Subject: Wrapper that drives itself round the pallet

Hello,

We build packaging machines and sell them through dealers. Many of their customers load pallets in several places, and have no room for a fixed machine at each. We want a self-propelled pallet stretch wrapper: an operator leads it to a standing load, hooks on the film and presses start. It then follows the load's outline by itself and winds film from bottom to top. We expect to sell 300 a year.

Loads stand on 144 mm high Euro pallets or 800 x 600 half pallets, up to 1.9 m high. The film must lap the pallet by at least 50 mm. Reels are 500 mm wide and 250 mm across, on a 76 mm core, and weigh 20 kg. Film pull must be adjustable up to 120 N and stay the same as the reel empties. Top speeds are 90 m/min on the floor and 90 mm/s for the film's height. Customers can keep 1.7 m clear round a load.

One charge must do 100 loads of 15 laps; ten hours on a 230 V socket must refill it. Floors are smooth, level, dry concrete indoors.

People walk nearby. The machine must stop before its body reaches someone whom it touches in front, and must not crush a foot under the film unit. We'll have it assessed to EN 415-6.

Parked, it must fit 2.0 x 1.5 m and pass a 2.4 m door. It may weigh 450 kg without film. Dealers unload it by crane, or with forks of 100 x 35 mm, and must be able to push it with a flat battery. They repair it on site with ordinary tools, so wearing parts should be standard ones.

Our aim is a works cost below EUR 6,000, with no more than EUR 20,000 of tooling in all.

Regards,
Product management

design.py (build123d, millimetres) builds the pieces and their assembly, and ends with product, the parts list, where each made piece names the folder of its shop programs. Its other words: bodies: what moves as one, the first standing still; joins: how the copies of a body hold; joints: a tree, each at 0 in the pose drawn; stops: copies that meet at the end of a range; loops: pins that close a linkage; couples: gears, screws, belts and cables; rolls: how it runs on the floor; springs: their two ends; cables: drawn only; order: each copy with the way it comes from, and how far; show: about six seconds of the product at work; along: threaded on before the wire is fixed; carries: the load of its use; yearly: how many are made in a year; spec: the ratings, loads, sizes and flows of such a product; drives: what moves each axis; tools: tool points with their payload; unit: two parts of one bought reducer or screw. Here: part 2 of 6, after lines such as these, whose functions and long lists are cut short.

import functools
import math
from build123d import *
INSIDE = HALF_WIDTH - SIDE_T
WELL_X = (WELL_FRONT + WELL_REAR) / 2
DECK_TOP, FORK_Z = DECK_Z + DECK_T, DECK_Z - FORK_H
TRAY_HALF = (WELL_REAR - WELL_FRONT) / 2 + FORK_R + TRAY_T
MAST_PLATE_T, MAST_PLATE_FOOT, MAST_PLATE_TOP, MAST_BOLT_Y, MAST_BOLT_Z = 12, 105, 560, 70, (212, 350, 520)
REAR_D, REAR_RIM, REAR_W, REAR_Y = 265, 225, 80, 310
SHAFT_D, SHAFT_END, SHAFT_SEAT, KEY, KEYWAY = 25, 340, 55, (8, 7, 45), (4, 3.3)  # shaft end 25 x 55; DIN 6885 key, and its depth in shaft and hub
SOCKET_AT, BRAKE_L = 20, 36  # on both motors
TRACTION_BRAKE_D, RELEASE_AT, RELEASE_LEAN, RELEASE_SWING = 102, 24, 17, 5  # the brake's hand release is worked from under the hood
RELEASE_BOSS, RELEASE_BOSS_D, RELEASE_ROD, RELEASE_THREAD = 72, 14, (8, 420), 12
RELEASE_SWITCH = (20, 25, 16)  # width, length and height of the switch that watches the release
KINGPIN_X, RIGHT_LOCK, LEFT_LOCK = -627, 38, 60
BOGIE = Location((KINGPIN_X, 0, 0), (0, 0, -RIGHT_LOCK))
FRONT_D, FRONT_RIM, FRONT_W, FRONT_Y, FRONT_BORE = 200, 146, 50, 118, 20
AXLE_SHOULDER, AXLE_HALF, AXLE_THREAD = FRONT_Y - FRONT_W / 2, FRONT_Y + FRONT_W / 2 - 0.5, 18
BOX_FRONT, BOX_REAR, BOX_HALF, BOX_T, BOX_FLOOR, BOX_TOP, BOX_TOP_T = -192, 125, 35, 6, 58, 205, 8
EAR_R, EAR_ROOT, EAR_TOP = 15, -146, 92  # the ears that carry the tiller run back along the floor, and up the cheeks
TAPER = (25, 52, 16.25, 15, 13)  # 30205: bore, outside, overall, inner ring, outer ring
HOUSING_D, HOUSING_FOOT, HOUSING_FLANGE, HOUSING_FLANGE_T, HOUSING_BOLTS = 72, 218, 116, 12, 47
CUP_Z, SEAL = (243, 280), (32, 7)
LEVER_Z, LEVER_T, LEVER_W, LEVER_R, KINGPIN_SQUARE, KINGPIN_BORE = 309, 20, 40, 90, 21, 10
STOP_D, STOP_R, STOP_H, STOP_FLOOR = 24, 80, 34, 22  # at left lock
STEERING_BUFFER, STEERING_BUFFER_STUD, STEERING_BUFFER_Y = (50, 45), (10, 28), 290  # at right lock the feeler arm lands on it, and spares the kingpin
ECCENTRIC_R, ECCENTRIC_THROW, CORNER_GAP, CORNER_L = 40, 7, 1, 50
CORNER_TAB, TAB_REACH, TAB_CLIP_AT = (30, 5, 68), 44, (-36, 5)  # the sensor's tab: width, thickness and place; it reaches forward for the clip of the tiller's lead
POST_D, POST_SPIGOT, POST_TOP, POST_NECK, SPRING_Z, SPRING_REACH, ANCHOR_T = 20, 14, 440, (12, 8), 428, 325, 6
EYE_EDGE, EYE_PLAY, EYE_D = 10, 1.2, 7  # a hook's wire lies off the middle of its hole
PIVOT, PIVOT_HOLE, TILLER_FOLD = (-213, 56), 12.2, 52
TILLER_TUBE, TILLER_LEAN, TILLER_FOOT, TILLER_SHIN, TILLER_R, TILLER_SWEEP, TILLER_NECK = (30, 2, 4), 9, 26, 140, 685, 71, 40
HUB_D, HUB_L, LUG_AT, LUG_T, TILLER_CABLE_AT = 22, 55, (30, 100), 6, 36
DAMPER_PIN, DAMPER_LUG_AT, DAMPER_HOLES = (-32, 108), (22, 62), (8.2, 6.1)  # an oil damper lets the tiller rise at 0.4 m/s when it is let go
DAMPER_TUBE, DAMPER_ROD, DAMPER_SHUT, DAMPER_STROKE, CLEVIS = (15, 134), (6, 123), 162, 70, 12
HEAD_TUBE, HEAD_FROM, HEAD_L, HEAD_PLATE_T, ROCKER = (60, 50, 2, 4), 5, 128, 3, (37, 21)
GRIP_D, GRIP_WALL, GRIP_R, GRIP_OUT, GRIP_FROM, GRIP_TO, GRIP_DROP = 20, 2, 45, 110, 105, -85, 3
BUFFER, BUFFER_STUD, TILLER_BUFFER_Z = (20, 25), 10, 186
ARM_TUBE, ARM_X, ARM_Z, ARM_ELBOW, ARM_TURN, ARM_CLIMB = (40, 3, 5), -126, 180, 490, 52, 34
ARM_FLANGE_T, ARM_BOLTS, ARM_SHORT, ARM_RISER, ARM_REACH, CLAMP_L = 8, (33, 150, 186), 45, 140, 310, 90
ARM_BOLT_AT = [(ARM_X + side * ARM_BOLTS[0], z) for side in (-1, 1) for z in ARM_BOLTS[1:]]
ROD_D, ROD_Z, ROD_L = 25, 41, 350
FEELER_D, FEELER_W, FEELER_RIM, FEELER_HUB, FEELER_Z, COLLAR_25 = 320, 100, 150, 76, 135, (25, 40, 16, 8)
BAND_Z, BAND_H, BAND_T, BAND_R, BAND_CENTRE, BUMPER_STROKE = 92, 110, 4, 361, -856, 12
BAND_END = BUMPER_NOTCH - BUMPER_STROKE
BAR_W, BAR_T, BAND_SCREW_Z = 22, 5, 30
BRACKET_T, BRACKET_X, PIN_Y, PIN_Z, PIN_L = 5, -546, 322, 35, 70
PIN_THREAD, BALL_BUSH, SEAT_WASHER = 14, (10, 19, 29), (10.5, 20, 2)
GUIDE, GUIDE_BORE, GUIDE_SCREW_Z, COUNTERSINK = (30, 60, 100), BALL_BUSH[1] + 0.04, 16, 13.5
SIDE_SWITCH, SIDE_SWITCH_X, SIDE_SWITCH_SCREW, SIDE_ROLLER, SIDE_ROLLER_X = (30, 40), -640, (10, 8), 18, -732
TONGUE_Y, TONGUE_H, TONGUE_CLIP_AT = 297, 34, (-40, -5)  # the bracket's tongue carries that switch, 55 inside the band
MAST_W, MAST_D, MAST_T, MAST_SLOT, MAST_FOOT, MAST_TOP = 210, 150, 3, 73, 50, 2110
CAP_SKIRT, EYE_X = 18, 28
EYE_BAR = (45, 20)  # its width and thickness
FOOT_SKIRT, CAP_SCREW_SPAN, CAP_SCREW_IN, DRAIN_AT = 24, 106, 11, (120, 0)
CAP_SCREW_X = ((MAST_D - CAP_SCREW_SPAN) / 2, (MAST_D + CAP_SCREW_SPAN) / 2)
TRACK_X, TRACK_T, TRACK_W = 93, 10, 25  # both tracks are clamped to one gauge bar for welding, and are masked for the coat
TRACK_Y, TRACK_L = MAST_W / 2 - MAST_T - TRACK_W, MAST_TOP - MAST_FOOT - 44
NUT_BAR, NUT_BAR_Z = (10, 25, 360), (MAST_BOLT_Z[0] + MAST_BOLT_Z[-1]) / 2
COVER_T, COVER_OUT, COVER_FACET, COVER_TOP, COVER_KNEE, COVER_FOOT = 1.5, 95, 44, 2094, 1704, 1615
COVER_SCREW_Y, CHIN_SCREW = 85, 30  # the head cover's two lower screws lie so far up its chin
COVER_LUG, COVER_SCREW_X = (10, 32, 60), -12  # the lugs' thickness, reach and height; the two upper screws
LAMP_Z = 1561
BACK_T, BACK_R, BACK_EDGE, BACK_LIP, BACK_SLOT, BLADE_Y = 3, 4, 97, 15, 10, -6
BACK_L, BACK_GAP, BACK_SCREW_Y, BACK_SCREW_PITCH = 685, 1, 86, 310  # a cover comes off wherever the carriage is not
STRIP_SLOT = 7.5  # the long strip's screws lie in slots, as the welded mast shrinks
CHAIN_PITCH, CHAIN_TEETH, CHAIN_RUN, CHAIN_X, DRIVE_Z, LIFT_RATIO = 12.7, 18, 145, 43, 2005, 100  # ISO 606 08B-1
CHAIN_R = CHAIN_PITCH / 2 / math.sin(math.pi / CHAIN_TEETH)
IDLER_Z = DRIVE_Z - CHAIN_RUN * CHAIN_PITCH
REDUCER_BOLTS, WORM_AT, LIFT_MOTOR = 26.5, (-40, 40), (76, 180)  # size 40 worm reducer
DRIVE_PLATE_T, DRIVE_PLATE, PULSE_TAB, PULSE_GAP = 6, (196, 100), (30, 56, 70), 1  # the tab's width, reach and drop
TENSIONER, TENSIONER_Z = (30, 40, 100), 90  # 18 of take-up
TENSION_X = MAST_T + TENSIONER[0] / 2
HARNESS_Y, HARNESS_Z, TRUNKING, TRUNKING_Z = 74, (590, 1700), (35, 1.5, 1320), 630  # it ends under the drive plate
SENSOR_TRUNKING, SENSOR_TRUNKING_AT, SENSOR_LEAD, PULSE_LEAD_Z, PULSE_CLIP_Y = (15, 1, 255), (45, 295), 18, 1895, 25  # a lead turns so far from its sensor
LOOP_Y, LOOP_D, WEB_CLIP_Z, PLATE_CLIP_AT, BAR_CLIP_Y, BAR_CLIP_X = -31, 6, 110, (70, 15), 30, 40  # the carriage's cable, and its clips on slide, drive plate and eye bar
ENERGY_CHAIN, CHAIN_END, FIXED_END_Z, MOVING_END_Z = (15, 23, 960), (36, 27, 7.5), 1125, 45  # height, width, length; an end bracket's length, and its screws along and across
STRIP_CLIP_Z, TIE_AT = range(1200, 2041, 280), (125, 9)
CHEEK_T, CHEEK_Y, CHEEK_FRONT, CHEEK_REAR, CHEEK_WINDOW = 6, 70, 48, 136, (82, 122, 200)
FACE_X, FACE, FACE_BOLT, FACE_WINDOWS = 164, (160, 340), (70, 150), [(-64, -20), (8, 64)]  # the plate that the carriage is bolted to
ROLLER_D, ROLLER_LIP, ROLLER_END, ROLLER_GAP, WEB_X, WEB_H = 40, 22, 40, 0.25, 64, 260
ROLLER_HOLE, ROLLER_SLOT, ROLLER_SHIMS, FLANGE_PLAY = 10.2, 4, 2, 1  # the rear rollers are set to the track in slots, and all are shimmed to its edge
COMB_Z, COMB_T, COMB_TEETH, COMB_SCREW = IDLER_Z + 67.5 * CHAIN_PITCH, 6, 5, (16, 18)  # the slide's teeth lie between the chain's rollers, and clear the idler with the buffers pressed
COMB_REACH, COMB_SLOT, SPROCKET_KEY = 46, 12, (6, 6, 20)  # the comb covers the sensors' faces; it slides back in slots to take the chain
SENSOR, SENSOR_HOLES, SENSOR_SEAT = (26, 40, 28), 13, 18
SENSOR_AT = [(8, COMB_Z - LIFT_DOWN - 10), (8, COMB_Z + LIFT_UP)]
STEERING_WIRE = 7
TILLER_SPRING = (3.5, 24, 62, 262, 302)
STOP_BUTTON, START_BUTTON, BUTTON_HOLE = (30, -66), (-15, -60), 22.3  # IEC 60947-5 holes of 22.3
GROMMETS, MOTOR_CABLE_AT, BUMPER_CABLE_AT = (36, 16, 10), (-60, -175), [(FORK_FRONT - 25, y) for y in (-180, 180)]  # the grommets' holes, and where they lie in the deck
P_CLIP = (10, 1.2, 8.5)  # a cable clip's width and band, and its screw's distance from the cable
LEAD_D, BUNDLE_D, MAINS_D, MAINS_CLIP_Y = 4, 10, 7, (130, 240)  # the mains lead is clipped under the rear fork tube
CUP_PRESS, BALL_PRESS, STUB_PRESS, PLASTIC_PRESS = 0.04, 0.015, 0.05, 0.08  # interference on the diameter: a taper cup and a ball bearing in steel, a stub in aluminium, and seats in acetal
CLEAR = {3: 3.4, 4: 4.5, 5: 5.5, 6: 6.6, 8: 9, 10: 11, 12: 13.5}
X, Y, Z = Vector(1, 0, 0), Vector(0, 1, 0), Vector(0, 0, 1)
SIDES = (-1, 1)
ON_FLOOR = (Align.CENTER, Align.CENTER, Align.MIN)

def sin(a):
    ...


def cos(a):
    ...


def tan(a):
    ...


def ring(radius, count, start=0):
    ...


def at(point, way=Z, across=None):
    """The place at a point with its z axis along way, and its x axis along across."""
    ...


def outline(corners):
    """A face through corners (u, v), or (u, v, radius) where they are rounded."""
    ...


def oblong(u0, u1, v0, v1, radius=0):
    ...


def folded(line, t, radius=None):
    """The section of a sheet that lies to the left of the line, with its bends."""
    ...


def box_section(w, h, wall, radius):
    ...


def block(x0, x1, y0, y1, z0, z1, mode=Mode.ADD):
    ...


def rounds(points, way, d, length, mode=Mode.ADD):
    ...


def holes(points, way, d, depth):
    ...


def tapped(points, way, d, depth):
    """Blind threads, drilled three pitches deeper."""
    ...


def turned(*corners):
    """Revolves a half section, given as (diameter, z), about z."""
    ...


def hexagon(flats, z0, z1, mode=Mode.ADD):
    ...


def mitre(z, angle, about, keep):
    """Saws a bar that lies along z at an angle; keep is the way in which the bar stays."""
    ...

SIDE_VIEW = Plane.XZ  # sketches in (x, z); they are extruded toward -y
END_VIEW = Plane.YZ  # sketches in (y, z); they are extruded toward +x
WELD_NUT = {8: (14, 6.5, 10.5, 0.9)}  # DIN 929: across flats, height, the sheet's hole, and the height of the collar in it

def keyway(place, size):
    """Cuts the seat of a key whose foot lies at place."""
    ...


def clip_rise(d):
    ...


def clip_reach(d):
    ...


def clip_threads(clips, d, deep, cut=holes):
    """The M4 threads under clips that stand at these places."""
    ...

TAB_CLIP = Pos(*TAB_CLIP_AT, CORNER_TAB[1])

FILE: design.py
def make_motor(d, length, shaft):
    """A permanent-magnet motor's can with its magnets, end shields and socket, along -z from its face."""
    with BuildPart() as motor:
        turned((shaft + 0.1, 0), (d, 0), (d, -14), (d - 4, -14), (d - 4, 14 - length), (d, 14 - length), (d, -length), (shaft + 0.1, -length), (shaft + 0.1, 14 - length),
               (0.66 * d + 1, 14 - length), (0.66 * d + 1, -14), (shaft + 0.1, -14))
        block(-10, 10, d / 2 - 5, d / 2 + 16, SOCKET_AT - length, SOCKET_AT + 26 - length)
    return motor.part


def make_rotor(d, length, shaft, reach):
    with BuildPart() as rotor:
        turned((0, reach), (shaft, reach), (shaft, -14.5), (0.5 * d, -14.5), (0.66 * d, -30), (0.66 * d, 55 - length), (0.33 * d, 42 - length), (0.33 * d, 14.5 - length),
               (shaft, 14.5 - length), (shaft, -length - 25), (0, -length - 25))
    return rotor.part


def make_motor_brake(d, shaft, release=False):
    with BuildPart() as brake:
        turned((shaft + 0.1, 0), (d, 0), (d, -6), (d - 12, -6), (d - 12, -13), (d, -13), (d, -BRAKE_L, 2), (shaft + 0.1, -BRAKE_L))
        for u, v in ring(d / 2, 2, RELEASE_LEAN) * release:  # for the yoke's pins
            holes([(u, v, -RELEASE_AT)], (-u, -v, 0), 6.1, 6)
    return brake.part


def make_release_yoke():
    """It swings about x, and latches with the brake lifted, so that the robot can be pushed."""
    inner = TRACTION_BRAKE_D / 2 + 2
    with BuildPart() as yoke:
        with BuildSketch(SIDE_VIEW):
            Circle(inner + 4)
            Circle(inner, mode=Mode.SUBTRACT)
            add(oblong(-2 * inner, 2 * inner, -2 * inner, -8), mode=Mode.SUBTRACT)
        extrude(amount=6, both=True)
        for side in SIDES:
            rounds([(side * (inner + 2), 0, 0)], X * -side, 6, 9.9)
        rounds([(0, 0, RELEASE_BOSS)], -Z, RELEASE_BOSS_D, RELEASE_BOSS - inner - 1)
        holes([(0, 0, RELEASE_BOSS)], -Z, RELEASE_ROD[0], RELEASE_THREAD + 2)
    return yoke.part


def make_release_switch():
    """In the yoke's frame, on the brake's back. The yoke holds its plunger in while the brake is on, and leaves it by 5 as it lifts the brake."""
    (wide, length, high), back = RELEASE_SWITCH, RELEASE_AT - BRAKE_L
    with BuildPart() as switch:
        block(-wide / 2, wide / 2, back - length, back, RELEASE_BOSS - high, RELEASE_BOSS)
        block(-wide / 2, wide / 2, back - 3, back, RELEASE_BOSS / 2, RELEASE_BOSS - high)  # its bracket
        rounds([(0, back, RELEASE_BOSS - high / 2)], Y, 5, -back - RELEASE_BOSS_D / 2)
    return switch.part


def make_release_rod():
    with BuildPart() as rod:
        Cylinder(RELEASE_ROD[0] / 2, RELEASE_ROD[1], align=ON_FLOOR)
    return rod.part


def make_ball_knob():
    with BuildPart() as knob:  # DIN 319, 25 across
        with Locations((0, 0, 10)):
            Sphere(12.5)
        block(-13, 13, -13, 13, -3, 0, Mode.SUBTRACT)
        holes([(0, 0, 0)], Z, RELEASE_ROD[0], RELEASE_THREAD + 2)
    return knob.part


def make_rear_wheel():
    """The cast centre, along z from the middle of the tread, its outer face up."""
    half, hub = REAR_W / 2, SHAFT_END - REAR_Y + 2
    with BuildPart() as wheel:
        turned((SHAFT_D, hub - SHAFT_SEAT - 2), (56, hub - SHAFT_SEAT - 2), (60, hub - 14, 5), (REAR_RIM - 14, hub - 14, 4), (REAR_RIM - 10, -half), (REAR_RIM, -half), (REAR_RIM, half),
               (REAR_RIM - 18, half, 2), (REAR_RIM - 28, hub - 6, 4), (62, hub - 6, 3), (54, hub), (SHAFT_D, hub))
        block(0, SHAFT_D / 2 + KEYWAY[1], -KEY[0] / 2, KEY[0] / 2, -half, half, Mode.SUBTRACT)
    return wheel.part


def make_tyre(d, rim, wide):
    with BuildPart() as tyre:
        turned((rim, -wide / 2), (d, 2 - wide / 2, 7), (d, wide / 2 - 2, 7), (rim, wide / 2))
    return tyre.part


# ================================================================ steering
CONE_Z = (CUP_Z[0] - TAPER[2], CUP_Z[1] + TAPER[2])
HOUSING_TOP, KINGPIN_TOP = DECK_TOP + HOUSING_FLANGE_T, LEVER_Z + LEVER_T + 30


def make_kingpin_housing():
    seat, z = TAPER[1] - CUP_PRESS, lambda height: height - DECK_TOP
    with BuildPart() as housing:
        turned((seat + 2, z(HOUSING_FOOT)), (HOUSING_D - 2, z(HOUSING_FOOT)), (HOUSING_D, z(HOUSING_FOOT) + 1), (HOUSING_D, 0), (HOUSING_FLANGE, 0), (HOUSING_FLANGE, HOUSING_FLANGE_T - 1),
               (HOUSING_FLANGE - 2, HOUSING_FLANGE_T),
               (seat + 2, HOUSING_FLANGE_T), (seat, HOUSING_FLANGE_T - 1), (seat, z(CUP_Z[1])), (45, z(CUP_Z[1])), (45, z(CUP_Z[0])), (seat, z(CUP_Z[0])), (seat, z(HOUSING_FOOT) + 1))
        holes(ring(HOUSING_BOLTS, 4, 45), Z, CLEAR[8], HOUSING_FLANGE_T)
    return housing.part


def make_kingpin():
    d, z = TAPER[0], lambda height: height - BOX_TOP
    thread, top = z(LEVER_Z + LEVER_T - 2), z(KINGPIN_TOP)
    with BuildPart() as pin:
        turned((KINGPIN_BORE, -BOX_TOP_T), (29, -BOX_TOP_T), (30, 0.5 - BOX_TOP_T), (30, 0), (54, 0), (54, 7), (52, 8), (SEAL[0], 8), (SEAL[0], z(CONE_Z[0])), (d, z(CONE_Z[0])),
               (d, thread - 1), (d - 2, thread), (20, thread), (20, top - 2), (16, top), (KINGPIN_BORE, top))
        with BuildSketch(Plane.XY.offset(z(LEVER_Z) - 3)):  # the square that drives the lever
            Circle(d)
            Rectangle(KINGPIN_SQUARE, KINGPIN_SQUARE, mode=Mode.SUBTRACT)
        extrude(amount=LEVER_T + 1, mode=Mode.SUBTRACT)
    return pin.part


def make_kingpin_spacer():
    high = LEVER_Z - CONE_Z[1]
    with BuildPart() as spacer:  # its brim covers the upper bearing
        turned((TAPER[0] + 0.2, 0), (34, 0), (34, 3.5), (58, 3.5), (58, 6.5), (38, 6.5), (38, high), (TAPER[0] + 0.2, high))
    return spacer.part


def make_steering_lever():
    with BuildPart() as lever:
        with BuildSketch():
            with Locations((LEVER_R / 2, 0)):
                SlotCenterToCenter(LEVER_R, LEVER_W)
            with Locations((ECCENTRIC_THROW, 0)):  # for the corner sensor
                Circle(ECCENTRIC_R)
            RectangleRounded(KINGPIN_SQUARE + 0.2, KINGPIN_SQUARE + 0.2, 3, mode=Mode.SUBTRACT)
        extrude(amount=LEVER_T)
        holes([(LEVER_R, 0)], Z, POST_SPIGOT + 0.2, LEVER_T)
    return lever.part


def make_steering_stop():
    with BuildPart() as stop:
        turned((CLEAR[8], 0), (STOP_D - 1, 0), (STOP_D, 0.5), (STOP_D, STOP_H - 0.5), (STOP_D - 1, STOP_H), (15, STOP_H), (15, STOP_FLOOR), (CLEAR[8], STOP_FLOOR))
    return stop.part


BUFFER_SEAT = BOGIE * at((ARM_X + ARM_TUBE[0] / 2 + STEERING_BUFFER[1], STEERING_BUFFER_Y, ARM_Z), X, Y)
BUFFER_BLOCK_L = (WELL_X - TRAY_HALF - BUFFER_SEAT.position.X) / cos(RIGHT_LOCK)


def make_buffer_block():
    """From the buffer's seat to the battery tray's front wall."""
    side, (d, deep) = STEERING_BUFFER[0], STEERING_BUFFER_STUD
    with BuildPart() as bar:
        Box(side, side, BUFFER_BLOCK_L + side, align=ON_FLOOR)
        mitre(BUFFER_BLOCK_L, RIGHT_LOCK, Axis.Y, -1)
        tapped([(0, 0, 0)], Z, d, deep + 3)
    return bar.part


def make_sensor_tab():
    """About the corner sensor's axis."""
    wide, thick, _ = CORNER_TAB
    foot = DECK_TOP - LEVER_Z - LEVER_T / 2
    with BuildPart() as tab:
        with BuildSketch():
            add(outline([(-TAB_REACH, foot), (wide / 2, foot), (wide / 2, wide / 2, 5), (-TAB_REACH, wide / 2, 5)]))
            Circle(6.15, mode=Mode.SUBTRACT)
        extrude(amount=thick)
        clip_threads([TAB_CLIP], LEAD_D, thick)
    return tab.part


def make_spring_post():
    top, (low, high) = POST_TOP - LEVER_Z, (SPRING_Z - LEVER_Z + end * POST_NECK[1] / 2 for end in SIDES)
    with BuildPart() as post:  # the spring's hook lies in the neck
        turned((0, 0), (POST_SPIGOT - 1, 0), (POST_SPIGOT, 0.5), (POST_SPIGOT, LEVER_T), (POST_D, LEVER_T), (POST_D, low), (POST_NECK[0], low), (POST_NECK[0], high), (POST_D, high),
               (POST_D, top - 0.5), (POST_D - 1, top), (0, top))
    return post.part


def make_spring_anchor():
    top = POST_TOP - DECK_TOP
    with BuildPart() as anchor:
        with BuildSketch(END_VIEW):
            add(outline([(45, 0), (EYE_EDGE + 2, top, 3), (-EYE_EDGE - 2, top, 3), (-16, 0)]))
            with Locations((0, SPRING_Z - DECK_TOP)):
                Circle(STEERING_WIRE / 2 + 1.5, mode=Mode.SUBTRACT)
        extrude(amount=ANCHOR_T / 2, both=True)
    return anchor.part


LUG_EYE, CLEVIS_EYE = (Vector(x, 0, z).rotate(Axis.Y, -TILLER_LEAN) for x, z in (LUG_AT, DAMPER_LUG_AT))
SPRING_EYE = Vector(PIVOT[0], 0, PIVOT[1]) + LUG_EYE
DAMPER_WAY = Vector(PIVOT[0] - DAMPER_PIN[0], 0, PIVOT[1] - DAMPER_PIN[1]) + CLEVIS_EYE
HANGER_EYE = SPRING_EYE + X * (TILLER_SPRING[4] + 2 * EYE_PLAY)
FLOOR_FRONT = PIVOT[0] + (TILLER_TUBE[0] / 2 - (BOX_FLOOR - PIVOT[1]) * sin(TILLER_LEAN + TILLER_FOLD)) / cos(TILLER_LEAN + TILLER_FOLD)  # the tiller's foot stops on this edge
BOX_IN, CHEEK_FOOT, CHEEK_TOP = BOX_HALF - BOX_T, BOX_FLOOR + BOX_T, BOX_TOP - BOX_TOP_T


def make_bogie_cheek(right=False):
    x, z = PIVOT
    ear = [(BOX_FRONT, EAR_TOP, 10), (x - EAR_R, z + EAR_R, 14), (x - EAR_R, z - EAR_R, 14), (BOX_FRONT, z - EAR_R, 20), (EAR_ROOT, BOX_FLOOR - 4, 3), (EAR_ROOT, CHEEK_FOOT)]
    with BuildPart() as cheek:
        with BuildSketch():
            add(outline([(BOX_REAR, CHEEK_FOOT), (BOX_REAR, CHEEK_TOP), (BOX_FRONT, CHEEK_TOP), *ear]))
            with Locations((0, FRONT_D / 2)):
                Circle(15.2, mode=Mode.SUBTRACT)
        extrude(amount=BOX_T)
        holes([PIVOT], Z, PIVOT_HOLE, BOX_T)
        holes([DAMPER_PIN], Z, DAMPER_HOLES[0], BOX_T)
        if right:
            holes(ARM_BOLT_AT, Z, WELD_NUT[8][2], BOX_T)
    return cheek.part


def make_bogie_top():
    with BuildPart() as top:
        with BuildSketch():
            add(oblong(BOX_FRONT, BOX_REAR, -BOX_HALF, BOX_HALF, 2))
            Circle(15.2, mode=Mode.SUBTRACT)
        extrude(amount=BOX_TOP_T)
    return top.part


def make_bogie_floor():
    with BuildPart() as floor:
        with BuildSketch():
            add(oblong(EAR_ROOT + 0.5, BOX_REAR, -BOX_HALF - 8, BOX_HALF + 8, 3))
            add(oblong(FLOOR_FRONT, 0, -BOX_IN, BOX_IN))  # between the ears
        extrude(amount=BOX_T)
    return floor.part


def make_bogie_front():
    with BuildPart() as front:
        with BuildSketch(END_VIEW):
            add(oblong(-BOX_IN, BOX_IN, CHEEK_FOOT, CHEEK_TOP))
            add(oblong(-18, 18, 85, TILLER_BUFFER_Z - 11, 6), mode=Mode.SUBTRACT)  # for spring, damper and cable
        extrude(amount=BOX_T)
        holes([(0, 0, TILLER_BUFFER_Z)], X, 6, BOX_T)
    return front.part


def make_spring_hanger():
    """Hangs under the bogie's top and takes the tiller spring's rear hook."""
    top = CHEEK_TOP - HANGER_EYE.Z
    with BuildPart() as hanger:
        with BuildSketch(SIDE_VIEW):
            add(outline([(-EYE_EDGE, -12, 3), (16, -12, 3), (16, top), (-EYE_EDGE - 25, top), (-EYE_EDGE, 16)]))
            Circle(EYE_D / 2, mode=Mode.SUBTRACT)
        extrude(amount=LUG_T / 2, both=True)
    return hanger.part


def make_front_axle():
    d = FRONT_BORE - 0.02
    half = [(30, AXLE_SHOULDER - 2), (26, AXLE_SHOULDER), (d, AXLE_SHOULDER), (d, AXLE_HALF - 1), (d - 2, AXLE_HALF), (0, AXLE_HALF)]
    with BuildPart() as axle:
        turned(*half, *[(across, -z) for across, z in half[::-1]])
        for side in SIDES:
            tapped([(0, 0, side * AXLE_HALF)], Z * -side, 8, AXLE_THREAD)
    return axle.part


def make_front_wheel():
    half = FRONT_W / 2
    with BuildPart() as wheel:
        turned((47.2, -half), (FRONT_RIM, -half), (FRONT_RIM, half), (47.2, half))
        with BuildSketch(mode=Mode.PRIVATE) as pockets:
            with PolarLocations(0, 5, 90):
                add(outline([(30 * cos(17), -30 * sin(17), 2), (68 * cos(19), -68 * sin(19), 3), (71, 0, 50), (68 * cos(19), 68 * sin(19), 3), (30 * cos(17), 30 * sin(17), 2)]))
        for z in (-half, half - 20):
            extrude(Plane.XY.offset(z) * pockets.sketch, 20, mode=Mode.SUBTRACT)
    return wheel.part


def make_wheel_bearing(bore, wide):
    """The standing races and distance tube of a wheel's two sealed bearings."""
    with BuildPart() as bearing:
        turned((bore, -wide / 2), (bore + 9, -wide / 2), (bore + 9, 1 - wide / 2), (47.1, 1 - wide / 2), (47.1, wide / 2 - 1), (bore + 9, wide / 2 - 1), (bore + 9, wide / 2),
               (bore, wide / 2))
    return bearing.part


# ================================================================ tiller, about its pivot
SHIN = at((0, 0, 0), Z.rotate(Axis.Y, -TILLER_LEAN), X.rotate(Axis.Y, -TILLER_LEAN))
HEAD = SHIN * Location((TILLER_R * (1 - cos(TILLER_SWEEP)), 0, TILLER_SHIN + TILLER_R * sin(TILLER_SWEEP)), (0, TILLER_SWEEP, 0))


def make_tiller():
    """Its straight foot lies along z."""
    side, wall, radius = TILLER_TUBE
    section = box_section(side, side, wall, radius)
    with BuildPart() as tube:
        extrude(Plane.XY.offset(-TILLER_FOOT) * section, TILLER_FOOT + TILLER_SHIN)
        revolve(Plane.XY.offset(TILLER_SHIN) * section, Axis((TILLER_R, 0, TILLER_SHIN), Y), TILLER_SWEEP)
        extrude(SHIN.inverse() * HEAD * section, TILLER_NECK)
        holes([(0, -side, 0)], Y, HUB_D + 0.2, 2 * side)
        holes([(0, 0, TILLER_CABLE_AT)], X, GROMMETS[2], side)
    return tube.part


def make_tiller_foot():
    """Plugs the tube's end, where it bears on the bogie's floor."""
    side = TILLER_TUBE[0] - 2 * TILLER_TUBE[1] - 0.1
    with BuildPart() as foot:
        with BuildSketch():
            RectangleRounded(side, side, 3)
            Circle(4, mode=Mode.SUBTRACT)  # drain
        extrude(amount=LUG_T)
    return foot.part


def make_tiller_hub():
    half = HUB_L / 2
    with BuildPart() as hub:
        turned((15, -half), (HUB_D - 1, -half), (HUB_D, 0.5 - half), (HUB_D, half - 0.5), (HUB_D - 1, half), (15, half), (14, half - 0.5), (14, 0.5 - half))
    return hub.part


def make_tiller_bush():
    with BuildPart() as bush:
        turned((12.04, -11), (14.04, -11), (14.04, 0), (20, 0), (20, 1), (12.04, 1))
    return bush.part


def make_tiller_lug():
    root = lambda z: ((TILLER_TUBE[0] / 2 - LUG_AT[0]) / cos(TILLER_LEAN) - z * tan(TILLER_LEAN), z)
    x, _, z = CLEVIS_EYE - LUG_EYE
    with BuildPart() as lug:
        with BuildSketch(SIDE_VIEW):
            add(outline([root(z - 9), (x + 8, z - 9, 7), (EYE_EDGE, 13, 2), root(13)]))
            Circle(EYE_D / 2, mode=Mode.SUBTRACT)
        extrude(amount=LUG_T / 2, both=True)
        holes([(x, -LUG_T / 2, z)], Y, DAMPER_HOLES[1], LUG_T)
    return lug.part


def make_damper_tube():
    """Along z from its pin, which lies along x."""
    (d, length), floor = DAMPER_TUBE, DAMPER_SHUT - DAMPER_ROD[1]
    bore, gland = DAMPER_ROD[0] + 0.1, floor + DAMPER_STROKE + 8
    with BuildPart() as tube:
        turned((0, 0), (9, 0), (9, 12), (d, 14), (d, length), (bore, length), (bore, gland), (d - 2.9, gland), (d - 2.9, floor), (0, floor))
        rounds([(0.5 - BOX_IN, 0, 0)], X, 14, 2 * BOX_IN - 1)
        holes([(-BOX_IN, 0, 0)], X, 8.05, 2 * BOX_IN)
    return tube.part


def make_damper_rod():
    """Along -z from the pin of its DIN 71752 clevis."""
    (d, length), half = DAMPER_ROD, CLEVIS / 2
    with BuildPart() as rod:
        turned((0, -length), (DAMPER_TUBE[0] - 3, -length), (DAMPER_TUBE[0] - 3, 8 - length), (d, 8 - length), (d, -2 * CLEVIS), (10, -2 * CLEVIS), (10, -CLEVIS), (0, -CLEVIS))
        extrude(END_VIEW * outline([(-half, -CLEVIS - 5), (half, -CLEVIS - 5), (half, half, half - 0.5), (-half, half, half - 0.5)]), half, both=True)
        block(-LUG_T / 2 - 0.3, LUG_T / 2 + 0.3, -half, half, -CLEVIS, half, Mode.SUBTRACT)
        holes([(-half, 0, 0)], X, 6, CLEVIS)
    return rod.part


def make_tiller_head():
    with BuildPart() as head:
        extrude(box_section(*HEAD_TUBE), HEAD_L)
    return head.part


def make_head_plate(opening):
    with BuildPart() as plate:
        with BuildSketch():
            RectangleRounded(*HEAD_TUBE[:2], HEAD_TUBE[3])
            RectangleRounded(*opening, mode=Mode.SUBTRACT)
        extrude(amount=HEAD_PLATE_T)
    return plate.part


HEAD_FLOOR_HOLE, HEAD_CAP_HOLE = (TILLER_TUBE[0] + 0.4, TILLER_TUBE[0] + 0.4, TILLER_TUBE[2]), (ROCKER[0] + 0.1, ROCKER[1] + 0.1, 0.3)


def make_grip():
    with BuildPart() as grip:
        with BuildLine() as path:
            FilletPolyline((0, HEAD_TUBE[1] / 2, GRIP_FROM), (0, GRIP_OUT, GRIP_FROM), (0, GRIP_OUT, GRIP_TO), (0, TILLER_TUBE[0] / 2, GRIP_TO), radius=GRIP_R)
        with BuildSketch(Plane((0, HEAD_TUBE[1] / 2, GRIP_FROM), z_dir=Y)):
            Circle(GRIP_D / 2)
            Circle(GRIP_D / 2 - GRIP_WALL, mode=Mode.SUBTRACT)
        sweep(path=path.line)
    return grip.part


def make_rocker():
    with BuildPart() as switch:
        extrude(oblong(-ROCKER[0] / 2, ROCKER[0] / 2, -ROCKER[1] / 2, ROCKER[1] / 2, 0.5), -30)
        extrude(oblong(-22, 22, -13, 13, 2), 3)
        extrude(SIDE_VIEW * outline([(-18, 3), (18, 3), (18, 10, 1), (0, 7, 20), (-18, 10, 1)]), 9, both=True)
        for end in SIDES:  # snap tongues
            extrude(SIDE_VIEW * outline([(end * ROCKER[0] / 2, -HEAD_PLATE_T), (end * (ROCKER[0] / 2 + 0.6), -HEAD_PLATE_T), (end * ROCKER[0] / 2, -12)]), 4, both=True)
    return switch.part


# ================================================================ feeler, in the bogie's frame
ARM_WAY = Y.rotate(Axis.Z, ARM_TURN)
ARM_START, ARM_CORNER = Vector(ARM_X, BOX_HALF + ARM_FLANGE_T, ARM_Z), Vector(ARM_X, ARM_ELBOW, ARM_Z)
RISER_WAY, RISER_FOOT = ARM_WAY * cos(ARM_CLIMB) + Z * sin(ARM_CLIMB), ARM_CORNER + ARM_WAY * ARM_SHORT
RISER_TOP = RISER_FOOT + RISER_WAY * ARM_RISER
ARM_TIP = ARM_REACH - ARM_SHORT - ARM_RISER * cos(ARM_CLIMB) - CLAMP_L / 2
CLAMP_AT = RISER_TOP + ARM_WAY * (ARM_TIP + CLAMP_L / 2)
ARM_ACROSS = Z.cross(ARM_WAY)
# length, then the saw's angles at each end: (in plan, in side view)
ARM_PIECES = {
    "root": (ARM_ELBOW - ARM_START.Y, (0, 0), (-ARM_TURN / 2, 0)),
    "elbow": (ARM_SHORT, (ARM_TURN / 2, 0), (0, -ARM_CLIMB / 2)),
    "riser": (ARM_RISER, (0, ARM_CLIMB / 2), (0, ARM_CLIMB / 2)),
    "tip": (ARM_TIP, (0, -ARM_CLIMB / 2), (0, 0)),
}


def make_arm_tube(name):
    """Along z, with y up; an angle moves the cut along z by its tangent times x (in plan) or y (in side view)."""
    length, start, end = ARM_PIECES[name]
    side, wall, radius = ARM_TUBE
    with BuildPart() as tube:
        extrude(Plane.XY.offset(-side) * box_section(side, side, wall, radius), length + 2 * side)
        for z, (plan, rise), keep in ((0, start, 1), (length, end, -1)):
            mitre(z, rise or -plan, Axis.X if rise else Axis.Y, keep)
    return tube.part


def make_arm_flange():
    with BuildPart() as flange:
        with BuildSketch():
            add(oblong(ARM_X - ARM_BOLTS[0] - 13, ARM_X + ARM_BOLTS[0] + 13, ARM_BOLTS[1] - 13, BOX_TOP, 4))
            with Locations(*ARM_BOLT_AT):
                Circle(CLEAR[8] / 2, mode=Mode.SUBTRACT)
        extrude(amount=ARM_FLANGE_T)
    return flange.part


def make_rod_clamp():
    side = ARM_TUBE[0]
    with BuildPart() as clamp:
        Box(side, side, CLAMP_L)
        holes([(0, -side / 2, 0)], Y, ROD_D, side)
        holes([(0, 0, CLAMP_L / 2)], -Z, 10, CLAMP_L / 2)
    return clamp.part


def make_arm_cap():
    """Pushed over the arm's tip; its hole lets a key reach the rod's screw."""
    half = ARM_TUBE[0] / 2
    with BuildPart() as cap:
        extrude(Plane.XY.offset(1.5) * oblong(-half - 1.3, half + 1.3, -half - 1.3, half + 1.3, 1.5), -9)
        extrude(oblong(0.2 - half, half - 0.2, 0.2 - half, half - 0.2), -9, mode=Mode.SUBTRACT)
        holes([(0, 0, 0)], Z, 8, 1.5)
    return cap.part


def make_feeler_rod():
    with BuildPart() as rod:  # bright bar, h9
        Cylinder(ROD_D / 2 - 0.025, ROD_L, align=ON_FLOOR)
    return rod.part


def make_feeler_rim():
    half = FEELER_HUB / 2
    with BuildPart() as rim:
        turned((47.2, -half), (54, -half), (54, -6, 4), (FEELER_RIM - 26, -6, 8), (FEELER_RIM - 6, -half), (FEELER_RIM, -half), (FEELER_RIM, half), (FEELER_RIM - 6, half),
               (FEELER_RIM - 26, 6, 8), (54, 6, 4), (54, half), (47.2, half))
    return rim.part


def make_feeler_tyre():
    half, shoulder, tread, studs = FEELER_W / 2, 40, 4, 36
    body = FEELER_D / 2 - tread
    with BuildPart() as tyre:
        turned((FEELER_RIM, -FEELER_HUB / 2), (FEELER_RIM + 40, -half, 30), (2 * body, -half, shoulder), (2 * body, half, shoulder), (FEELER_RIM + 40, half, 30),
               (FEELER_RIM, FEELER_HUB / 2))
        places = []
        for row, (angle, z) in enumerate(((-50, -10), (-27, -10), (-5, -10), (0, 0), (5, 10), (27, 10), (50, 10))):
            way = Vector(cos(angle), 0, sin(angle))
            seat = at(Vector(body - shoulder, 0, z) + way * (shoulder - 0.5), way, Y) * Rot(0, 0, 45)
            places += [Rot(0, 0, 360 * (k + row % 2 / 2) / studs) * seat for k in range(studs)]
        with Locations(*places):  # diamond tread
            Box(14, 14, 2 * tread)
    return tyre.part


# ================================================================ bumper
BAR_X, BRACKET_Y, SIDE_SWITCH_Y = BAND_END - BAR_W / 2, BAND_R - BAND_T, TONGUE_Y - SIDE_SWITCH[0] / 2
TONGUE_CLIP = at((TONGUE_CLIP_AT[0], TONGUE_Y - BRACKET_Y, TONGUE_CLIP_AT[1]), -Y, Z)


def make_bumper_band():
    run = BAND_END - BAND_CENTRE
    with BuildPart() as band:
        with BuildSketch(Plane.XY.offset(-BAND_H / 2)):
            add(folded([(run, BAND_R), (-BAND_R, BAND_R), (-BAND_R, -BAND_R), (run, -BAND_R)], BAND_T, BAND_R - BAND_T))
        extrude(amount=BAND_H)
        holes([(BAR_X - BAND_CENTRE, -BAND_R, end * BAND_SCREW_Z) for end in SIDES], Y, CLEAR[5], 2 * BAND_R)
    return band.part


def make_clamp_bar():
    with BuildPart() as bar:
        with BuildSketch():
            RectangleRounded(BAR_W, BAND_H, 2)
            with GridLocations(0, 2 * BAND_SCREW_Z, 1, 2):
                Circle(CLEAR[5] / 2, mode=Mode.SUBTRACT)
        extrude(amount=BAR_T)
    return bar.part


def make_bumper_bracket():
    """From its outer corner; the right one as it stands, the left one upside down."""
    across, along = SIDE_SWITCH_SCREW
    x, y = SIDE_SWITCH_X - BRACKET_X - along, TONGUE_Y - BRACKET_Y
    with BuildPart() as bracket:
        with BuildSketch(Plane.XY.offset(-BAND_H / 2)):
            add(folded([(x - along, y), (0, y), (0, 0), (BAR_X - BRACKET_X - BAR_W / 2, 0)], BRACKET_T))
        extrude(amount=BAND_H)
        for end in SIDES:  # leaves the tongue
            block(x - along, 0, y, y + 2.5 * BRACKET_T, end * TONGUE_H / 2, end * BAND_H / 2, Mode.SUBTRACT)
        holes([(BAR_X - BRACKET_X, 0, end * BAND_SCREW_Z) for end in SIDES], -Y, 5, BRACKET_T)
        holes([(0, PIN_Y - BRACKET_Y, end * PIN_Z) for end in SIDES], -X, CLEAR[6], BRACKET_T)
        holes([(x, y, end * across) for end in SIDES], Y, 4, BRACKET_T)
        clip_threads([TONGUE_CLIP], LEAD_D, BRACKET_T)
    return bracket.part


def make_side_switch():
    """Along z from its back, with x upright and y toward the band."""
    (side, length), (across, along) = SIDE_SWITCH, SIDE_SWITCH_SCREW
    with BuildPart() as switch:
        extrude(oblong(-side / 2, side / 2, -side / 2, side / 2, 2), length)
        block(-5, 5, -6, 6, length, length + 6)
        holes([(end * across, -side / 2, along) for end in SIDES], Y, CLEAR[4], side)
    return switch.part


def make_switch_lever():
    """Clamped on its shaft so that the band holds it in the middle of the contacts' overlap."""
    root, y, z = SIDE_SWITCH[1] + 6, BRACKET_Y - SIDE_SWITCH_Y - SIDE_ROLLER / 2, SIDE_SWITCH_X - SIDE_ROLLER_X
    with BuildPart() as lever:
        extrude(END_VIEW * outline([(-6, root), (6, root), (y + 6, z), (y - 6, z)]), 2, both=True)
        rounds([(-4, y, z)], X, SIDE_ROLLER, 8)
    return lever.part


def make_bumper_guide():
    """Its face y = 0 lies on the side plate."""
    deep, wide, high = GUIDE
    with BuildPart() as guide:
        block(-deep / 2, deep / 2, -wide, 0, -high / 2, high / 2)
        holes([(-deep / 2, PIN_Y - INSIDE, end * PIN_Z) for end in SIDES], X, GUIDE_BORE, deep)
        holes([(-deep / 2, PIN_Y - INSIDE, 0)], X, 12, deep)
        tapped([(0, 0, end * GUIDE_SCREW_Z) for end in SIDES], -Y, 6, 17)
    return guide.part


def make_bumper_pin():
    with BuildPart() as pin:
        Cylinder(BALL_BUSH[0] / 2, PIN_L, align=ON_FLOOR)
        holes([(0, 0, 0), (0, 0, PIN_L - PIN_THREAD)], Z, 6, PIN_THREAD)
    return pin.part


# ================================================================ mast, in its own frame
MAST_HALF = MAST_W / 2
MAST_BOLTS = [(side * MAST_BOLT_Y, z) for side in SIDES for z in MAST_BOLT_Z]
REDUCER_SCREWS = [(side * REDUCER_BOLTS, DRIVE_Z + end * REDUCER_BOLTS) for side in SIDES for end in SIDES]
SENSOR_SCREWS = [(y, z + end * SENSOR_HOLES) for y, z in SENSOR_AT for end in SIDES]

BACK_Z = [(MAST_FOOT + MAST_TOP) / 2 + k * (BACK_L + BACK_GAP) for k in (-1, 0, 1)]
BACK_SCREW_Z = [z + k * BACK_SCREW_PITCH for z in BACK_Z for k in (-1, 0, 1)]
BUFFER_AT = [(TRACK_X, side * (CHEEK_Y - CHEEK_T / 2 - 1)) for side in SIDES]
# From the trunking's end the carriage's cable is clipped up the drive plate and along under the eye bar, above all that moves
EYE_BAR_Z, CLIP_RISE = MAST_TOP - EYE_BAR[1], clip_rise(LOOP_D)
HEAD_CABLE_X = MAST_T + DRIVE_PLATE_T + CLIP_RISE
PLATE_CLIP, PULSE_CLIP = at((MAST_T + DRIVE_PLATE_T, *PLATE_CLIP_AT), X, -Y), at((MAST_T, PULSE_CLIP_Y, PULSE_LEAD_Z), X, -Z)
BAR_CLIPS = [at((HEAD_CABLE_X, BAR_CLIP_Y, 0), -Z, X), at((BAR_CLIP_X, LOOP_Y, 0), -Z, -Y)]
SENSOR_LEAD_Z = [z + way * (SENSOR[1] / 2 + SENSOR_LEAD) for way, (_, z) in zip((1, -1), SENSOR_AT)]


def make_mast():
    front = lambda spots: [(0, y, z) for y, z in spots]
    with BuildPart() as mast:
        with BuildSketch(Plane.XY.offset(MAST_FOOT)):
            add(folded([(MAST_D, MAST_SLOT), (MAST_D, MAST_HALF), (0, MAST_HALF), (0, -MAST_HALF), (MAST_D, -MAST_HALF), (MAST_D, -MAST_SLOT)], MAST_T))
        extrude(amount=MAST_TOP - MAST_FOOT)
        for z0, z1 in ((MAST_FOOT, MAST_FOOT + MAST_T), (MAST_TOP - MAST_T, MAST_TOP)):  # room for the caps' bends
            for side in SIDES:
                block(0, MAST_D, side * (MAST_SLOT + 8), side * MAST_HALF, z0, z1, Mode.SUBTRACT)
        holes(front(MAST_BOLTS), X, CLEAR[10], MAST_T)
        holes(front(REDUCER_SCREWS), X, CLEAR[6], MAST_T)
        holes(front(SENSOR_SCREWS), X, CLEAR[4], MAST_T)
        holes(front([(0, DRIVE_Z)]), X, 30.2, MAST_T)  # locates the reducer's spigot
        holes(front([(0, LAMP_Z)]), X, BUTTON_HOLE, MAST_T)
        holes(front([(HARNESS_Y, z) for z in HARNESS_Z]), X, GROMMETS[0], MAST_T)
        holes([(x, -MAST_HALF, MAST_FOOT + CAP_SCREW_IN) for x in CAP_SCREW_X], Y, CLEAR[6], MAST_W)
        holes([(MAST_D, side * BACK_SCREW_Y, z) for side in SIDES for z in BACK_SCREW_Z], -X, 5, MAST_T)
        clip_threads([PULSE_CLIP], LEAD_D, MAST_T)
    return mast.part


def make_track():
    with BuildPart() as track:
        Box(TRACK_T, TRACK_W, TRACK_L)
    return track.part


def make_nut_bar():
    with BuildPart() as bar:
        block(0, NUT_BAR[0], -NUT_BAR[1] / 2, NUT_BAR[1] / 2, NUT_BAR_Z - NUT_BAR[2] / 2, NUT_BAR_Z + NUT_BAR[2] / 2)
        holes([(0, 0, z) for z in MAST_BOLT_Z], X, 10, NUT_BAR[0])
    return bar.part


def make_thread_bar(size, d, span):
    """Lies along x on z = 0, and gives two screws their thread behind a thin wall."""
    thick, wide, length = size
    with BuildPart() as bar:
        Box(length, wide, thick, align=ON_FLOOR)
        holes([(end * span / 2, 0) for end in SIDES], Z, d, thick)
    return bar.part


def make_drive_plate():
    """About the drive's axis. It spreads the chain's pull over the mast's wall, and its tab holds the pulse sensor."""
    (wide, high), (tab, reach, drop) = DRIVE_PLATE, PULSE_TAB
    with BuildPart() as plate:
        with BuildSketch(END_VIEW.offset(MAST_T)):
            RectangleRounded(wide, high, 6)
            Circle(15.5, mode=Mode.SUBTRACT)
            with GridLocations(2 * REDUCER_BOLTS, 2 * REDUCER_BOLTS, 2, 2):
                Circle(CLEAR[6] / 2, mode=Mode.SUBTRACT)
        extrude(amount=DRIVE_PLATE_T)
        with BuildSketch(SIDE_VIEW):
            add(folded([(MAST_T, -high / 2), (MAST_T, -drop), (reach, -drop)], DRIVE_PLATE_T))
        extrude(amount=tab / 2, both=True)
        holes([(CHAIN_X, 0, -drop)], Z, 8.3, DRIVE_PLATE_T)
        clip_threads([PLATE_CLIP], LOOP_D, DRIVE_PLATE_T)
    return plate.part


def make_eye_bar():
    """Takes the lifting eye's thread, and is welded to the mast's front and to both its sides."""
    (wide, thick), half, relief = EYE_BAR, MAST_HALF - MAST_T - 0.2, 5
    with BuildPart() as bar:
        with BuildSketch():
            add(outline([(MAST_T, relief - half), (MAST_T + relief, -half), (MAST_T + wide, -half), (MAST_T + wide, half), (MAST_T + relief, half), (MAST_T, half - relief)]))
        extrude(amount=thick)
        holes([(EYE_X, 0)], Z, 12, thick)
        clip_threads(BAR_CLIPS, LOOP_D, 8, tapped)
    return bar.part


def make_trunking(size):
    side, wall, length = size
    with BuildPart() as duct:
        extrude(box_section(side, side, wall, 2), length)
    return duct.part


def make_mast_trunking():
    """Its back is cut away over the upper grommet, and its side is broken out for the leads of lamp, high sensor and pulse sensor."""
    half, grommet = TRUNKING[0] / 2, HARNESS_Z[1] - TRUNKING_Z
    with BuildPart() as duct:
        add(make_trunking(TRUNKING))
        block(-half, 4 - half, -half, half, grommet - 22, grommet + 22, Mode.SUBTRACT)
        for z in (LAMP_Z, SENSOR_LEAD_Z[1], PULSE_LEAD_Z):
            block(2 - half, 4, -half, 2 - half, z - TRUNKING_Z - 8, z - TRUNKING_Z + 6, Mode.SUBTRACT)
    return duct.part


def make_mast_cap(foot=False):
    """As it lies on the mast's top, where it is welded. The foot's lies upside down and is screwed on, as the slide goes in there."""
    out, low = MAST_HALF + MAST_T, MAST_T - (FOOT_SKIRT if foot else CAP_SKIRT)
    with BuildPart() as cap:
        with BuildSketch(END_VIEW):
            add(folded([(out, low), (out, MAST_T), (-out, MAST_T), (-out, low)], MAST_T))
        extrude(amount=MAST_D + BACK_T)
        holes([(TENSION_X if foot else EYE_X, 0)], Z, 13, MAST_T)
        holes(BUFFER_AT + [DRAIN_AT] * foot, Z, CLEAR[6], MAST_T)
        if foot:
            holes([(x, -out, -CAP_SCREW_IN) for x in CAP_SCREW_X], Y, CLEAR[6], 2 * out)
    return cap.part


def loop_screws(end_z, clips_z):
    """The two screws of an end of the energy chain, and one for each clip above it."""
    return [(LOOP_Y + side * CHAIN_END[2], end_z + CHAIN_END[1]) for side in SIDES] + [(LOOP_Y - clip_reach(LOOP_D), z) for z in clips_z]


STRIP_LOOP_SCREWS, WEB_LOOP_SCREWS = loop_screws(FIXED_END_Z, STRIP_CLIP_Z), loop_screws(MOVING_END_Z, [WEB_CLIP_Z])


def make_back_cover():
    """About its middle height. It lies on the mast's right lip, and a flange stiffens its edge along the slot."""
    slot = BLADE_Y + BACK_SLOT / 2
    with BuildPart() as cover:
        with BuildSketch():
            add(folded([(BACK_T - BACK_LIP, slot), (BACK_T, slot), (BACK_T, BACK_EDGE)], BACK_T, BACK_R))
        extrude(amount=BACK_L / 2, both=True)
        holes([(0, BACK_SCREW_Y, k * BACK_SCREW_PITCH) for k in (-1, 0, 1)], X, CLEAR[5], BACK_T)
    return cover.part


def make_back_strip():
    """It lies on the mast's left lip, and carries the energy chain's fixed end and the cable's clips."""
    slot = BLADE_Y - BACK_SLOT / 2
    with BuildPart() as strip:
        with BuildSketch(Plane.XY.offset(BACK_Z[0] - BACK_L / 2)):
            add(folded([(BACK_T, -BACK_EDGE), (BACK_T, slot), (BACK_T - BACK_LIP, slot)], BACK_T, BACK_R))
        extrude(amount=BACK_Z[-1] - BACK_Z[0] + BACK_L)
        with BuildSketch(END_VIEW), Locations(*[(-BACK_SCREW_Y, z) for z in BACK_SCREW_Z]):
            SlotOverall(STRIP_SLOT, CLEAR[5], rotation=90)
        extrude(amount=BACK_T, mode=Mode.SUBTRACT)
        holes([(0, y, z) for y, z in STRIP_LOOP_SCREWS], X, CLEAR[4], BACK_T)
    return strip.part


def make_chain_end():
    """An end bracket of the energy chain. It lies on z = 0, and the chain hangs from it toward -x."""
    (high, wide, _), (length, along, across), floor = ENERGY_CHAIN, CHAIN_END, 2 * P_CLIP[1]
    with BuildPart() as end:
        block(0, length, -wide / 2, wide / 2, 0, floor)
        for side in SIDES:
            extrude(SIDE_VIEW.offset(side * (wide / 2 - 1.5)) * outline([(0, 0), (20, 0), (20, floor), (12, high, 4), (0, high)]), 1.5, both=True)
        holes([(along, side * across) for side in SIDES], Z, CLEAR[4], floor)
    return end.part


def cover_plan(front=-COVER_OUT, inset=0):
    """The head cover's facets, anticlockwise from the mast's right edge."""
    side, facet = MAST_HALF - inset, MAST_HALF - COVER_FACET - inset * tan(22.5)
    return [(0, side), (COVER_FACET - COVER_OUT + inset * tan(22.5), side), (front + inset, facet), (front + inset, -facet), (COVER_FACET - COVER_OUT + inset * tan(22.5), -side), (0, -side)]


CHIN_SLOPE = math.degrees(math.atan2(COVER_KNEE - COVER_FOOT, COVER_OUT))
CHIN = at((0, 0, COVER_FOOT), -Z.rotate(Axis.Y, CHIN_SLOPE), X.rotate(Axis.Y, CHIN_SLOPE))


def make_head_cover():
    corners, clear = [Vector(corner) for corner in cover_plan()], 2 * COVER_T * tan(22.5)
    on_chin = lambda point: COVER_FOOT - point.X * tan(CHIN_SLOPE)
    with BuildPart() as cover:
        with BuildSketch(Plane.XY.offset(COVER_FOOT - 1)):
            add(folded(cover_plan(), COVER_T))
        extrude(amount=COVER_TOP - COVER_FOOT + 1)
        for start, end in zip(corners, corners[1:]):  # each facet is cut square along the chin, with a notch under each bend
            way, wide = (end - start).normalized(), (end - start).length
            near, far = (on_chin(corner) + 1.5 for corner in (start, end))
            edge = [(0, near), (clear, near), (clear, on_chin(start + way * clear)), (wide - clear, on_chin(end - way * clear)), (wide - clear, far), (wide, far), (wide, 0), (0, 0)]
            extrude(Plane(start, way, way.cross(Z)) * outline(edge), 2 * COVER_T, both=True, mode=Mode.SUBTRACT)
    return cover.part


def make_cover_top():
    with BuildPart() as top:
        with BuildSketch():
            add(outline([(*c, 3 * (0 < k < 5)) for k, c in enumerate(cover_plan())]))
        extrude(amount=COVER_T)
        holes([(COVER_SCREW_X, side * COVER_SCREW_Y) for side in SIDES], Z, CLEAR[6], COVER_T)
    return top.part


def make_cover_chin():
    with BuildPart() as chin:
        with BuildSketch():
            add(outline([(x / cos(CHIN_SLOPE), y, 3 * (0 < k < 5)) for k, (x, y) in enumerate(cover_plan())]))
        extrude(amount=COVER_T)
        holes([(-CHIN_SCREW, side * COVER_SCREW_Y) for side in SIDES], Z, CLEAR[5], COVER_T)
    return chin.part


def make_cover_lug():
    """Welded to the mast's front. The head cover's top is screwed to the top edge of the upper two, and its chin to the slope of the lower two."""
    (thick, reach, high), toe = COVER_LUG, 8
    with BuildPart() as lug:
        with BuildSketch(SIDE_VIEW):
            add(outline([(0, toe * tan(CHIN_SLOPE)), (0, high), (-reach, high, 3), (-reach, reach * tan(CHIN_SLOPE)), (-toe, toe * tan(CHIN_SLOPE))]))
        extrude(amount=thick / 2, both=True)
        tapped([(COVER_SCREW_X, 0, high)], -Z, 5, 11)
        tapped([(-CHIN_SCREW * cos(CHIN_SLOPE), 0, CHIN_SCREW * sin(CHIN_SLOPE))], -Plane(CHIN).z_dir, 5, 11)
    return lug.part


def make_lifting_eye():
    with BuildPart() as eye:  # M12, forged and tempered; its ring stands in the plane in which the robot hangs askew
        turned((0, -20.5), (12, -20.5), (12, 0), (30, 0), (30, 3), (17, 8), (0, 8))
        with Locations(at((0, 0, 28), Y)):
            Torus(20, 5)
    return eye.part


def make_lamp_base():
    with BuildPart() as base:
        turned((0, -18), (22, -18), (22, 0), (62, 0), (62, 12, 2), (0, 12))
    return base.part


def make_lamp_lens():
    with BuildPart() as lens:
        turned((0, 12), (60, 12), (56, 64, 22), (0, 64))
    return lens.part


def make_ring_nut(d, outside, high):
    with BuildPart() as piece:
        hexagon(outside, 0, high)
        holes([(0, 0, 0)], Z, d, high)
    return piece.part


WORM = (WORM_AT[0], WORM_AT[1], DRIVE_Z - 55)
LIFT_KEY = at((10 - 3.5, 0, CHAIN_X - 9), X, Z)


def make_lift_reducer():
    """About its output axis, which lies along x."""
    with BuildPart() as reducer:
        with BuildSketch(END_VIEW.offset(-4)):
            add(outline([(-50, -50, 10), (72, -50, 10), (72, 50, 10), (-50, 50, 10)]))
        extrude(amount=-68)
        rounds([(0, 0, 0)], -X, 90, 4)
        rounds([(0, 0, 0)], X, 30.1, MAST_T)
        rounds([(*WORM_AT, -50)], -Z, LIFT_MOTOR[0], 5)
        holes([(MAST_T, 0, 0)], -X, 20.1, 70)
        holes([(*WORM_AT, -55)], Z, 12.1, 101)
        holes([(WORM_AT[0] + 11, 0, 0)], -X, 2 * WORM_AT[1] - 8, 22)
        holes([(0, y, z - DRIVE_Z) for y, z in REDUCER_SCREWS], -X, 6, 14)
    return reducer.part


def make_lift_shaft():
    """The reducer's output shaft with its worm wheel, along z from the mast's face."""
    with BuildPart() as shaft:
        wheel = 2 * WORM_AT[1] - 13
        turned((0, -66), (20, -66), (20, WORM_AT[0] - 10), (wheel, WORM_AT[0] - 10), (wheel, WORM_AT[0] + 10), (20, WORM_AT[0] + 10), (20, CHAIN_X + 3), (19, CHAIN_X + 3.6),
               (0, CHAIN_X + 3.6))
        keyway(LIFT_KEY, SPROCKET_KEY)
    return shaft.part


def make_sprocket(driven):
    """ISO 606 08B-1; the driver has a hub with key and set screw, the idler a ball bearing."""
    seat, tip = 4.3, CHAIN_R + 3
    with BuildPart() as sprocket:
        with BuildSketch(Plane.XY.offset(-3.6)):
            Circle(tip)
            with PolarLocations(CHAIN_R, CHAIN_TEETH):
                Circle(seat, mode=Mode.SUBTRACT)
                add(outline([(-1.5, -4), (5, -7), (5, 7), (-1.5, 4)]), mode=Mode.SUBTRACT)
        extrude(amount=7.2)
        if driven:
            rounds([(0, 0, 3.6)], -Z, 48, 28)
            holes([(0, 0, 3.6)], -Z, 20, 28)
            block(0, 12.8, -3, 3, -25, 4, Mode.SUBTRACT)
            holes([(0, 0, -15)], X, 6, 24)
        else:
            rounds([(0, 0, -6)], Z, 44, 12)
            holes([(0, 0, -6)], Z, 24.2, 12)
    return sprocket.part


def make_chain():
    """About the drive sprocket, hanging along -x."""
    run = CHAIN_RUN * CHAIN_PITCH
    turn = [(CHAIN_R * sin(a), CHAIN_R * cos(a)) for a in range(0, 180, 360 // CHAIN_TEETH)]
    half = turn + [(-k * CHAIN_PITCH, -CHAIN_R) for k in range(CHAIN_RUN)]
    with BuildPart() as chain:
        for z in (-7, 3.9):
            with BuildSketch(Plane.XY.offset(z)):
                with Locations((-run / 2, 0)):
                    SlotCenterToCenter(run, 2 * CHAIN_R + 11.8)
                    SlotCenterToCenter(run, 2 * CHAIN_R - 11.8, mode=Mode.SUBTRACT)
            extrude(amount=3.1)
        rounds([(u, v, -3.9) for u, v in half] + [(-run - u, -v, -3.9) for u, v in half], Z, 8.5, 7.8)
    return chain.part


def make_tensioner():
    deep, wide, high = TENSIONER
    with BuildPart() as piece:
        block(0, deep, -wide / 2, wide / 2, 0, high)
        holes([(0, 0, IDLER_Z - TENSIONER_Z)], X, 12, deep)
        tapped([(TENSION_X - MAST_T, 0, 0)], Z, 12, 45)
    return piece.part


def make_sensor():
    wide, high, deep = SENSOR
    with BuildPart() as sensor:
        with BuildSketch(END_VIEW):
            RectangleRounded(wide, high, 3)
        extrude(amount=deep)
        spots = [(0, 0, end * SENSOR_HOLES) for end in SIDES]
        holes(spots, X, CLEAR[4], deep)
        holes([(SENSOR_SEAT, 0, z) for _, _, z in spots], X, 8, deep)
    return sensor.part


# ================================================================ slide, about its middle height
FACE_BOLTS = [(side * FACE_BOLT[0], end * FACE_BOLT[1]) for side in SIDES for end in SIDES]
WEB_REAR, BLADE_REAR = WEB_X + CHEEK_T, FACE_X - CHEEK_T
ROLLER_BEARING_Y, COMB_HALF = TRACK_Y, (COMB_TEETH - 1) / 2 * CHAIN_PITCH + 2
ROLLER_FLANGE, ROLLER_STAND = TRACK_Y - FLANGE_PLAY - ROLLER_BEARING_Y, ROLLER_BEARING_Y - CHEEK_Y
